**Background**

Cell biology laboratories grow adherent cells in small wells, measure their luminescence from above and inspect them under a microscope from below. They need a sterile, single-use 96-well cell culture microplate with white wells and clear floors. It must run in existing readers, washers, stackers and pipetting robots. We expect to sell 1,000,000 a year.

**Goals**

- Each well holds 300 µL with at least 1 mm of dry wall above it, and offers at least 0.25 cm² of flat growth area.
- Light from a bright well goes up to the detector, with as little as possible reaching its neighbours.
- A drop spilled over one rim does not run into the next well.
- Column 1 is easy to recognise, and a matching loose lid fits one way only.
- Plates stack without their floors touching anything.
- Mass without lid is at most 50 g, since every plate is thrown away.
- Cost is at most €0.60, before treatment and packing.

**Constraints**

- Footprint 127.76 x 85.48 mm ±0.25; height 14.35 mm ±0.25.
- Flange 6.10 mm ±0.38 high, with at least 1.27 mm of flat on top.
- Above the flange, the lid and gripper need a body of 122.5 to 124.5 x 80.5 to 82.3 mm. The lid's skirt reaches 6.5 mm down from the top.
- 8 rows and 12 columns at 9 mm pitch; A1 centre 14.38 and 11.24 mm from the edges; each well within 0.35 mm.
- Well rims flat within 0.25 mm, for sealing film.
- Floors at least 1 mm above the bench.
- Loads: a 26 N gripper squeeze at the middle of the long sides, 5 mm up; 20 N of stacked plates; a pipette tip with a 0.8 mm end pressed on any floor with 5 N.
- Use at -20 to 50 °C with water and culture medium, and brief contact with 70% ethanol.

The designer's answer:

**1. What the standards leave free**

The footprint, height, flange and well grid are fixed. I can choose the wells' shape, what lies between them, how the floors are made and how the outside carries load. Three loads matter: 5 N on one small floor, 26 N across the flange and 20 N down through a stack.

**2. Well depth comes from the stack**

The rims stand at 14.35 mm. I put the floors 10.5 mm below them, at 3.85 mm, with the underside of the plate's bottom at 3.25 mm. The 1 mm bench limit would allow deeper wells, but stacked plates nest 1.5 mm into each other, so a floor that low would hit the rims below. At 3.25 mm, 1.75 mm stays clear.

The bore is 6.7 mm at the mouth and 6.2 mm at the floor. This gives 343 µL to the brim and 0.30 cm² of floor. At 300 µL, the missing 43 µL over about 35 mm² leaves 1.2 mm of dry wall. The taper, about 1.4° a side, also releases the core pins.

**3. Separate tubes in a recess**

- *A solid block with 96 holes* would be 6 mm thick between diagonal wells. Cooling time grows with thickness squared, so it would cool about 30 times slower than a 1.1 mm wall. Filling the roughly 26 cm³ of free room would add 27 g and bring the plate to 70 g.
- *A thin top deck with tubes hanging from it* is light, but a spilled drop can cross the deck into a neighbour, and the tubes have no common surface at their lower ends to carry the floors.

I therefore stand the tubes in a 109 x 73 mm recess, open at the top and closed by a 1 mm web at their feet. A spilled drop can run down into it. The tubes are 8 mm outside at the rim, with 0.65 mm walls there and about 0.95 mm just above the blend at the foot. The gap between neighbours is 1.0 mm at the top and 0.84 mm just above the blends, which is close to the least I want for mould steel.

Thin ties join each tube to its neighbours and to the recess wall. They are 0.6 mm thick at the top and 9 mm tall, and make the web a grid of deep ribs that helps keep floors and rims flat. They stop 0.5 mm below the rims.

**4. One clear sheet closes all 96 wells**

- *A separate sheet, glued or welded,* needs 96 closed seams, about 1.9 m in total, with glue or flash close to the cells. It also has to be cut and handled.
- *96 separate clear discs* would guide the least light sideways, but each needs its own feed of plastic.
- *One clear sheet moulded onto the frame* needs one gate and no joining step. The price aim decides for this.

The sheet fuses to about 5,000 mm² of web: 109 x 73 less 96 floors of 30 mm². The land is 2.8 mm wide between bores and about 1.9 mm at the edge.

It is 0.6 mm thick. A 5 N tip on a clamped floor of 3.1 mm radius gives 3 x 5 x 1.35 / (2π x 0.6²) x ln(3.1/0.4) = 18 MPa, against roughly 40 MPa for polystyrene. At 0.3 mm it would be 73 MPa, and the floor would break. The longest flow from a central gate is 66 mm, or 109 times the thickness, which polystyrene can fill.

**5. Polystyrene for both shots**

Cyclic olefin plastics are clearer but cost several times as much. Medical polystyrene is clear, accepts plasma treatment for cell growth and withstands electron-beam sterilising. Using it on both sides lets the shots fuse. The frame's grade is whitened with titanium dioxide. The price is that the plate can't be autoclaved and meets ethanol only briefly.

**6. A hollow outside that grips, stacks and takes the lid**

Flange, skirt and deck are 1.1 mm thick and cored from below. The body is 123.8 x 82 mm at its foot and 123.5 x 81.7 mm at the top. Both corners at column 1 are cut by 7.5 mm, so they mark that side and key the lid. A 10 mm cut would close the hollow between the skirt and the well block.

Sixteen ribs brace the skirt against the well block, five on each long side and three on each short side. If the rib behind a gripper jaw took all 26 N alone, its narrowest section, about 0.74 x 6.65 mm, would see 26/4.9 + 26 x 4.4/5.5 = 26 MPa.

The ribs' lower ends, 1.5 mm above the base, also rest on the lip of the plate below. Their seats are 2.5 mm wide, so the ten on the long sides stay on the lip at full sideways play. Those ten alone would carry 20 N at 20/10/(0.6 x 0.3) = 11 MPa.

The lip stands 0.5 mm above the deck, level with the rims, so sealing film also sticks round the outside.

**7. Making a million a year**

At an estimated 15 s a cycle, a million plates take about 4,200 hours. One single-cavity, two-shot injection mould is enough.

- **Frame, first shot:** 96 polished pins form the bores and shut against the fixed half at floor level. Walls have at least 0.5° of draft.
- **Frame gate:** an edge gate in the middle of the front flange. Its scar stands about 0.13 mm proud in a relief 0.25 mm deep at the base, so it stays inside the footprint.
- **Clear bottom, second shot:** the frame stays on its pins, whose polished ends form the floors' upper faces. A flat, polished steel face forms the underside and shuts on the rim round the pocket. The gate sits at the plate's centre, between four wells.
- **Ejection:** the tubes may grip their pins with up to 8 kN in all, an estimate to be tested. There are 77 ejectors of 2.5 mm on the web and 15 of 2.8 mm on the deck, 470 mm² together, so they press at about 17 MPa. Pushing on the deck alone would bend the web.

The plate itself has no bought parts; its loose lid is a separate product. Leak testing, plasma treatment, packing and irradiation are ordered outside the moulding shop.

**8. Order of assembly**

1. Mould the white frame and clip its gate.
2. Turn it, still on its pins, to the second station.
3. Mould the clear bottom into the pocket.
4. Eject by web and deck together.
5. Leak-test every well with air at 0.1 bar.
6. Plasma-treat floors and bores.
7. Add the lid, pack, and sterilise by electron beam at 25 kGy.

**9. Check against the brief**

| Target | Verdict |
|---|---|
| 300 µL, 1 mm dry wall | Met: 1.2 mm |
| Growth area 0.25 cm² | Met: 0.30 cm² |
| Little light to neighbours | To be tested; not zero |
| Spills kept from neighbours | To be tested: the recess takes spills, but a drop may bridge the 1.0 mm gap between rims; if it does, the tubes need slimmer rims |
| Column 1 marked, lid one way | Met: two cut corners |
| Floors clear in a stack | Met: 1.75 mm |
| Mass 50 g | Met: 43 g |
| Cost €0.60 | Not shown: material, machine time and mould share have to be costed; served by polystyrene, thin cored walls and no joining step |
| Footprint and height | Met as drawn: 127.76 x 85.48 x 14.35 mm |
| Flange | Met as drawn: 6.10 mm high, 1.34 mm flat at the narrowest against 1.27 mm; moulded flat to be measured |
| Body for lid and gripper | Met: 123.5 to 123.8 x 81.7 to 82.0 mm; the lid's skirt ends 14.35 - 6.5 - 6.1 = 1.75 mm above the flange |
| Well grid | Met as drawn; moulded positions to be tested |
| Rims flat within 0.25 mm | To be tested; drawn in one plane |
| Floors 1 mm above bench | Met: 3.25 mm |
| Gripper, stack and tip loads | To be tested; worked at 26, 11 and 18 MPa |
| Temperature and liquids | To be tested |
| Sterile | Not shown until the 25 kGy dose is validated on packed plates |

Weak spots that remain:

- The continuous clear sheet guides some light sideways. The white web fused to it scatters part of that light, but some crosstalk remains. This stays open: the buyer must say how much is allowed, and if plates measure above that, separate discs must replace the sheet.
- The flange's flat has only 0.07 mm to spare. If mouldings fall short, the body must be made narrower, which its 80.5 mm lower limit allows.
- The edge gate must be clipped on every plate.
- The tubes' grip on their pins makes even ejection critical; uneven pushing can crack the ties. Mould trials must show them whole before release; otherwise the pins need a low-friction coating.

design.py (build123d, millimetres) builds the pieces and their assembly, and ends with product, the parts list, where each made piece names the folder of its shop programs. Its other words: bodies: what moves as one, the first standing still; joins: how the copies of a body hold; order: each copy with the way it comes from, and how far; carries: the load of its use; yearly: how many are made in a year; spec: the ratings, loads, sizes and flows of such a product.

FILE: design.py
"""96-well white cell culture microplate with clear flat floors, 330 µL a well."""
from math import radians, tan

from build123d import *


# Flange: SBS plate (ANSI/SLAS 1, 2 and 3, medium flange)
LENGTH, WIDTH, HEIGHT = 127.76, 85.48, 14.35
FLANGE_H, FLANGE_R = 6.1, 2
LEDGE_R = 0.15                          # both edges of the flange's top, which keeps over 1.27 of flat
# Body: SBS top, which takes the lid; its two cut corners key the lid and mark column 1
BODY_L, BODY_W, BODY_R, KEY_CUT = 123.8, 82, 2.2, 7.5
LIP_W, LIP_H = 1.1, 0.5                 # round lip about the deck, level with the well rims
EDGE_R = 0.4
ROOT_R = 0.25                           # inside corners of recess, skirt and pocket
DRAFT, FINE_DRAFT = 1, 0.5              # on the skirt; on recess, chimneys, ties and ribs
WALL = 1.1                              # flange, skirt and deck
RECESS_L, RECESS_W, RECESS_R = 109, 73, 0.6     # catches spills between the chimneys
# Wells: wells 96 (ANSI/SLAS 4), centred, so A1 lies 14.38 and 11.24 from the edges
COLUMNS, ROWS, PITCH = 12, 8, 9
CHIMNEY_D, MOUTH_D, FLOOR_D = 8, 6.7, 6.2
WELL_DEPTH = 10.5                       # 343 µL to the brim, 330 µL stands 0.4 under it
TIE_T = 0.6                             # ties between the chimneys, level with the deck
WEB_T = 1                               # floor and walls of the recess
# Skirt ribs, which also rest on the lip of the plate below in a stack
RIB_T, RIB_Z, RIB_SEAT, RIB_PITCH = 0.8, 1.5, 2.5, 22.5
LONG_RIBS, SHORT_RIBS = 5, 3
# Ejector marks on the deck
MARK_D, MARK_DEPTH, MARK_X, MARK_Y = 2.8, 0.1, 57, 38.1
FRONT_MARKS, BACK_MARKS = (-36, -18, 0, 18, 36), (-45, -18, 0, 18, 45)
LEFT_MARKS, RIGHT_MARKS = (-27, 0, 27), (-28.5, 28.5)
WEB_MARK_D = 2.5                        # ejectors on the web between every four wells strip the tubes off their pins
# Gate in the middle of the front flange: its scar lies in a relief, inside the footprint and off the base
RELIEF_W, RELIEF_H, RELIEF_R = 5, 5, 1.5
RELIEF_DEPTH, SCAR_H = 0.25, 0.15
GATE_W, GATE_H, GATE_TOP = 3, 1.5, 3.5
# Clear bottom: one even sheet for all floors, the second shot, flush in a pocket under the web
SHEET_L, SHEET_W, SHEET_R, SHEET_T = 109, 73, 1, 0.6

DECK_Z = HEIGHT - LIP_H
CEILING_Z = DECK_Z - WALL
FLOOR_Z = HEIGHT - WELL_DEPTH
RECESS_Z = FLOOR_Z + WEB_T
BOTTOM_Z = FLOOR_Z - SHEET_T


def lean(height, angle=FINE_DRAFT):
    """How far a drafted wall moves over its height."""
    return height * tan(radians(angle))


def edges_at(builder, z):
    return builder.edges().filter_by(Plane.XY).filter_by_position(Axis.Z, z - 0.01, z + 0.01)


def wells():
    return GridLocations(PITCH, PITCH, COLUMNS, ROWS)


def sunk(outline, top, bottom, angle=FINE_DRAFT):
    """An outline extruded downward from top to bottom, narrowing by its draft."""
    with BuildPart() as plug:
        extrude(outline, amount=top - bottom, taper=angle)
        mirror(about=Plane.XY.offset(top / 2), mode=Mode.REPLACE)
    return plug.part


def body_outline(inset=0):
    """The body in plan, with the corners at A1 and H1 cut off."""
    with BuildSketch() as outline:
        Rectangle(BODY_L, BODY_W)
        chamfer(outline.vertices().group_by(Axis.X)[0], KEY_CUT)
        fillet(outline.vertices(), BODY_R)
        if inset:
            offset(amount=-inset)
    return outline.sketch


def well_block():
    """The tray that hangs from the deck, before its recess is cut."""
    with BuildSketch() as outline:
        RectangleRounded(RECESS_L + 2 * WEB_T, RECESS_W + 2 * WEB_T, RECESS_R + WEB_T)
    return sunk(outline.sketch, CEILING_Z, BOTTOM_Z)


def skirt_hollow():
    """The room under the flange, the deck and the well block."""
    with BuildPart() as hollow:
        with BuildSketch():
            RectangleRounded(LENGTH - 2 * WALL, WIDTH - 2 * WALL, FLANGE_R - WALL)
        extrude(amount=FLANGE_H - WALL, taper=DRAFT)
        with BuildSketch(Plane.XY.offset(FLANGE_H - WALL)):
            add(body_outline(WALL))
        extrude(amount=CEILING_Z - FLANGE_H + WALL, taper=DRAFT)
        add(well_block(), mode=Mode.SUBTRACT)
        fillet(edges_at(hollow, CEILING_Z) + edges_at(hollow, FLANGE_H - WALL) + edges_at(hollow, BOTTOM_Z), ROOT_R)
    return hollow.part


def skirt_rib(block_half, skirt_half):
    """One rib along +x, from the well block to the skirt."""
    with BuildPart() as rib:
        with BuildSketch(Plane.XZ):
            Polygon((block_half, CEILING_Z), (block_half, FLANGE_H), (block_half + 2 * WEB_T, FLANGE_H),
                    (skirt_half - WALL - RIB_SEAT, RIB_Z), (skirt_half, RIB_Z), (skirt_half, CEILING_Z), align=None)
        extrude(amount=RIB_T / 2, both=True)
        draft(rib.faces().filter_by(Axis.Y), Plane.XY.offset(CEILING_Z), -FINE_DRAFT)
    return rib.part


def chimney():
    """One well tube, with its share of the web."""
    foot = CHIMNEY_D / 2 + lean(HEIGHT - RECESS_Z)
    collar = foot + 1.5 * ROOT_R
    with BuildPart() as tube:
        with BuildSketch(Plane.XZ) as section:
            Polygon((MOUTH_D / 2, HEIGHT), (FLOOR_D / 2, FLOOR_Z), (collar, FLOOR_Z),
                    (collar, RECESS_Z), (foot, RECESS_Z), (CHIMNEY_D / 2, HEIGHT), align=None)
            chamfer(section.vertices().sort_by_distance((foot, RECESS_Z))[0], ROOT_R)  # root blend
        revolve(axis=Axis.Z)
    return tube.part


def gate_relief():
    """The shallow arch in the front flange, less the scar that stands in it."""
    back = Plane.XZ.offset(WIDTH / 2 - RELIEF_DEPTH) * Rot(X=FINE_DRAFT)
    with BuildPart() as relief:
        with BuildSketch(back):
            RectangleRounded(RELIEF_W, 2 * RELIEF_H, RELIEF_R)
        extrude(amount=2 * RELIEF_DEPTH)
        with BuildSketch(Plane.XY.offset(GATE_TOP - GATE_H)):
            with Locations((0, RELIEF_DEPTH - WIDTH / 2)):
                Rectangle(GATE_W, 2 * SCAR_H)
        extrude(amount=GATE_H, mode=Mode.SUBTRACT)
    return relief.part


def make_frame():
    """White first shot: flange, skirt, deck and 96 open chimneys."""
    with BuildPart() as ribs:
        with GridLocations(0, RIB_PITCH, 1, SHORT_RIBS), PolarLocations(0, 2):
            add(skirt_rib(RECESS_L / 2, LENGTH / 2))
        with GridLocations(RIB_PITCH, 0, LONG_RIBS, 1), PolarLocations(0, 2, start_angle=90):
            add(skirt_rib(RECESS_W / 2, WIDTH / 2))

    with BuildPart() as frame:
        # flange and body
        with BuildSketch():
            RectangleRounded(LENGTH, WIDTH, FLANGE_R)
        extrude(amount=FLANGE_H, taper=DRAFT)
        with BuildSketch(Plane.XY.offset(FLANGE_H)):
            add(body_outline())
        extrude(amount=HEIGHT - FLANGE_H, taper=DRAFT)
        # deck, sunk inside the lip
        add(sunk(body_outline(LIP_W + lean(HEIGHT - FLANGE_H, DRAFT)), HEIGHT, DECK_Z, DRAFT), mode=Mode.SUBTRACT)
        fillet(edges_at(frame, HEIGHT), EDGE_R)
        fillet(edges_at(frame, FLANGE_H), LEDGE_R)
        add(gate_relief(), mode=Mode.SUBTRACT)
        # hollow skirt, braced against the well block
        add(skirt_hollow() - ribs.part, mode=Mode.SUBTRACT)
        # pocket for the clear bottom; the second shot's steel shuts on its rim
        with Locations((0, 0, BOTTOM_Z)):
            add(make_clear_bottom(), mode=Mode.SUBTRACT)
        # recess
        with BuildSketch(mode=Mode.PRIVATE) as recess:
            RectangleRounded(RECESS_L, RECESS_W, RECESS_R)
        add(sunk(recess.sketch, DECK_Z, RECESS_Z), mode=Mode.SUBTRACT)
        fillet(edges_at(frame, RECESS_Z), ROOT_R)
        # ties along the rows and the columns
        tie_root = TIE_T + 2 * lean(DECK_Z - RECESS_Z)
        for columns, rows, size in ((1, ROWS, (RECESS_L + WEB_T, tie_root)), (COLUMNS, 1, (tie_root, RECESS_W + WEB_T))):
            with BuildSketch(Plane.XY.offset(RECESS_Z)):
                with GridLocations(PITCH, PITCH, columns, rows):
                    Rectangle(*size)
            extrude(amount=DECK_Z - RECESS_Z, taper=FINE_DRAFT)
        # chimneys, each in its hole through ties and web
        with BuildSketch(Plane.XY.offset(FLOOR_Z)):
            with wells():
                Circle((MOUTH_D + CHIMNEY_D) / 4)
        extrude(amount=HEIGHT, mode=Mode.SUBTRACT)
        with wells():
            add(chimney())
        # ejector marks
        with BuildSketch(Plane.XY.offset(DECK_Z)):
            with Locations(*[(x, -MARK_Y) for x in FRONT_MARKS], *[(x, MARK_Y) for x in BACK_MARKS],
                           *[(-MARK_X, y) for y in LEFT_MARKS], *[(MARK_X, y) for y in RIGHT_MARKS]):
                Circle(MARK_D / 2)
        extrude(amount=-MARK_DEPTH, mode=Mode.SUBTRACT)
        with BuildSketch(Plane.XY.offset(RECESS_Z)):
            with GridLocations(PITCH, PITCH, COLUMNS - 1, ROWS - 1):
                Circle(WEB_MARK_D / 2)
        extrude(amount=-MARK_DEPTH, mode=Mode.SUBTRACT)
    return frame.part


def make_clear_bottom():
    """Clear second shot: a plain sheet, fused to the web all round each of the 96 floors."""
    with BuildPart() as bottom:
        with BuildSketch():
            RectangleRounded(SHEET_L, SHEET_W, SHEET_R)
        extrude(amount=SHEET_T, taper=DRAFT)
        fillet(edges_at(bottom, SHEET_T), ROOT_R)
    return bottom.part


if __name__ == "__main__":
    assembly = Compound(children=[
        Location((0, 0, 0)) * make_frame(),  # Frame-1
        Location((0, 0, BOTTOM_Z)) * make_clear_bottom(),  # Clear bottom-1
    ])

GRAMS = 43
WEIGHT = round(GRAMS * 9.81 / 1000, 2)
SIDE_GRIP = [0, -WIDTH / 2, 5]          # on the flange, which a lid leaves bare
WELL_A1 = [-(COLUMNS - 1) * PITCH / 2, (ROWS - 1) * PITCH / 2, FLOOR_Z]
# What makes the moulded plate a sterile culture plate, in this order; ordered outside the moulding shop
TREATMENT = [
    {"do": "leak test", "how": "air at 0.1 bar in each well", "accept": "no well loses pressure"},
    {"do": "tissue-culture treatment", "how": "vacuum plasma on floors and bores", "accept": "water contact angle 55 to 65 degrees"},
    {"do": "pack", "how": "singly with its lid, in a heat-sealed peel blister", "accept": "unbroken seal"},
    {"do": "sterilise", "how": "electron beam, 25 kGy, in the pack", "accept": "sterility assurance level 1e-6"},
]

product = {
    "name": "96-well white cell culture microplate, clear flat bottom, 330 µL",
    "yearly": 1000000,
    "pieces": {
        "Frame": {"folder": "frame", "material": "PS medical", "finish": "white plastic"},  # with titanium dioxide
        "Clear bottom": {"folder": "clear_bottom", "material": "PS medical", "finish": "clear"},
    },
    "bodies": {"plate": ["Frame-1", "Clear bottom-1"]},
    "joins": [["Clear bottom-1", "Frame-1", "overmould"]],  # two-shot moulding, polystyrene fused to polystyrene
    "order": [{"put": ["Frame-1"]}, {"put": ["Clear bottom-1"], "from": [0, 0, -1], "travel": 10}],
    "carries": [{"on": ["Frame-1"], "newtons": 20}],  # a stack of filled plates
    "spec": {
        "size": [LENGTH, WIDTH, HEIGHT], "grams": GRAMS,
        "mates": [["Frame-1", "SBS plate"], ["Frame-1", "SBS top"], ["Frame-1", "wells 96"], ["Frame-1", "pitch 9"]],
        "wetted": ["Frame-1", "Clear bottom-1"], "meets": ["water", "ethanol"], "range_c": [-20, 50], "treatment": TREATMENT,
        "loads": [{"on": "Frame-1", "newtons": 26, "way": [0, 1, 0], "at": SIDE_GRIP},  # a gripper's jaw
                  {"on": "Clear bottom-1", "newtons": 5, "way": [0, 0, -1], "at": WELL_A1}],  # a tip on a floor
        "acts": [
            {"act": "plate grip", "mate": "gripper", "from": 0, "to": 0.02, "grip": "Frame-1", "at": SIDE_GRIP,
             "by": ["Frame-1"], "curve": [[0, 0], [0.02, 15]], "source": "usual squeeze, stiffness estimated"},
            {"act": "lift", "mate": "bench", "from": 0, "to": 30, "grip": "Frame-1", "at": SIDE_GRIP,
             "by": ["weight"], "curve": [[0, 0], [0.5, WEIGHT], [30, WEIGHT]], "source": "worked"},
            {"act": "plate lid", "mate": "SBS lid", "from": 0, "to": 10, "hold": "Frame-1", "at": [0, -WIDTH / 2, HEIGHT],
             "by": ["weight of the lid"], "curve": [[0, 0], [0.5, 0.2], [10, 0.2]], "source": "usual lid of 20 g"},
            {"act": "tip into well", "mate": "tip 200", "from": 0, "to": WELL_DEPTH, "hold": "Frame-1", "at": [*WELL_A1[:2], HEIGHT],
             "by": ["the floor stops the tip"], "curve": [[0, 0], [WELL_DEPTH - 0.1, 0], [WELL_DEPTH, 1]], "source": "estimated"},
            {"act": "seal peel", "mate": "sealing film", "from": 0, "to": BODY_L, "hold": "Frame-1", "at": [BODY_L / 2, 0, HEIGHT],
             "by": ["adhesive"], "curve": [[0, 0], [2, 12], [10, 7], [BODY_L - 2, 7], [BODY_L, 0]], "source": "estimated, within the usual range"},
            {"act": "plate in nest", "mate": "SBS nest", "from": 0, "to": 4, "grip": "Frame-1", "at": SIDE_GRIP,
             "by": ["the nest's spring pusher"], "curve": [[0, 0], [1, 3], [2, 1.5], [3.9, 1.5], [4, 5]], "source": "estimated, within the usual range"},
        ],
    },
}
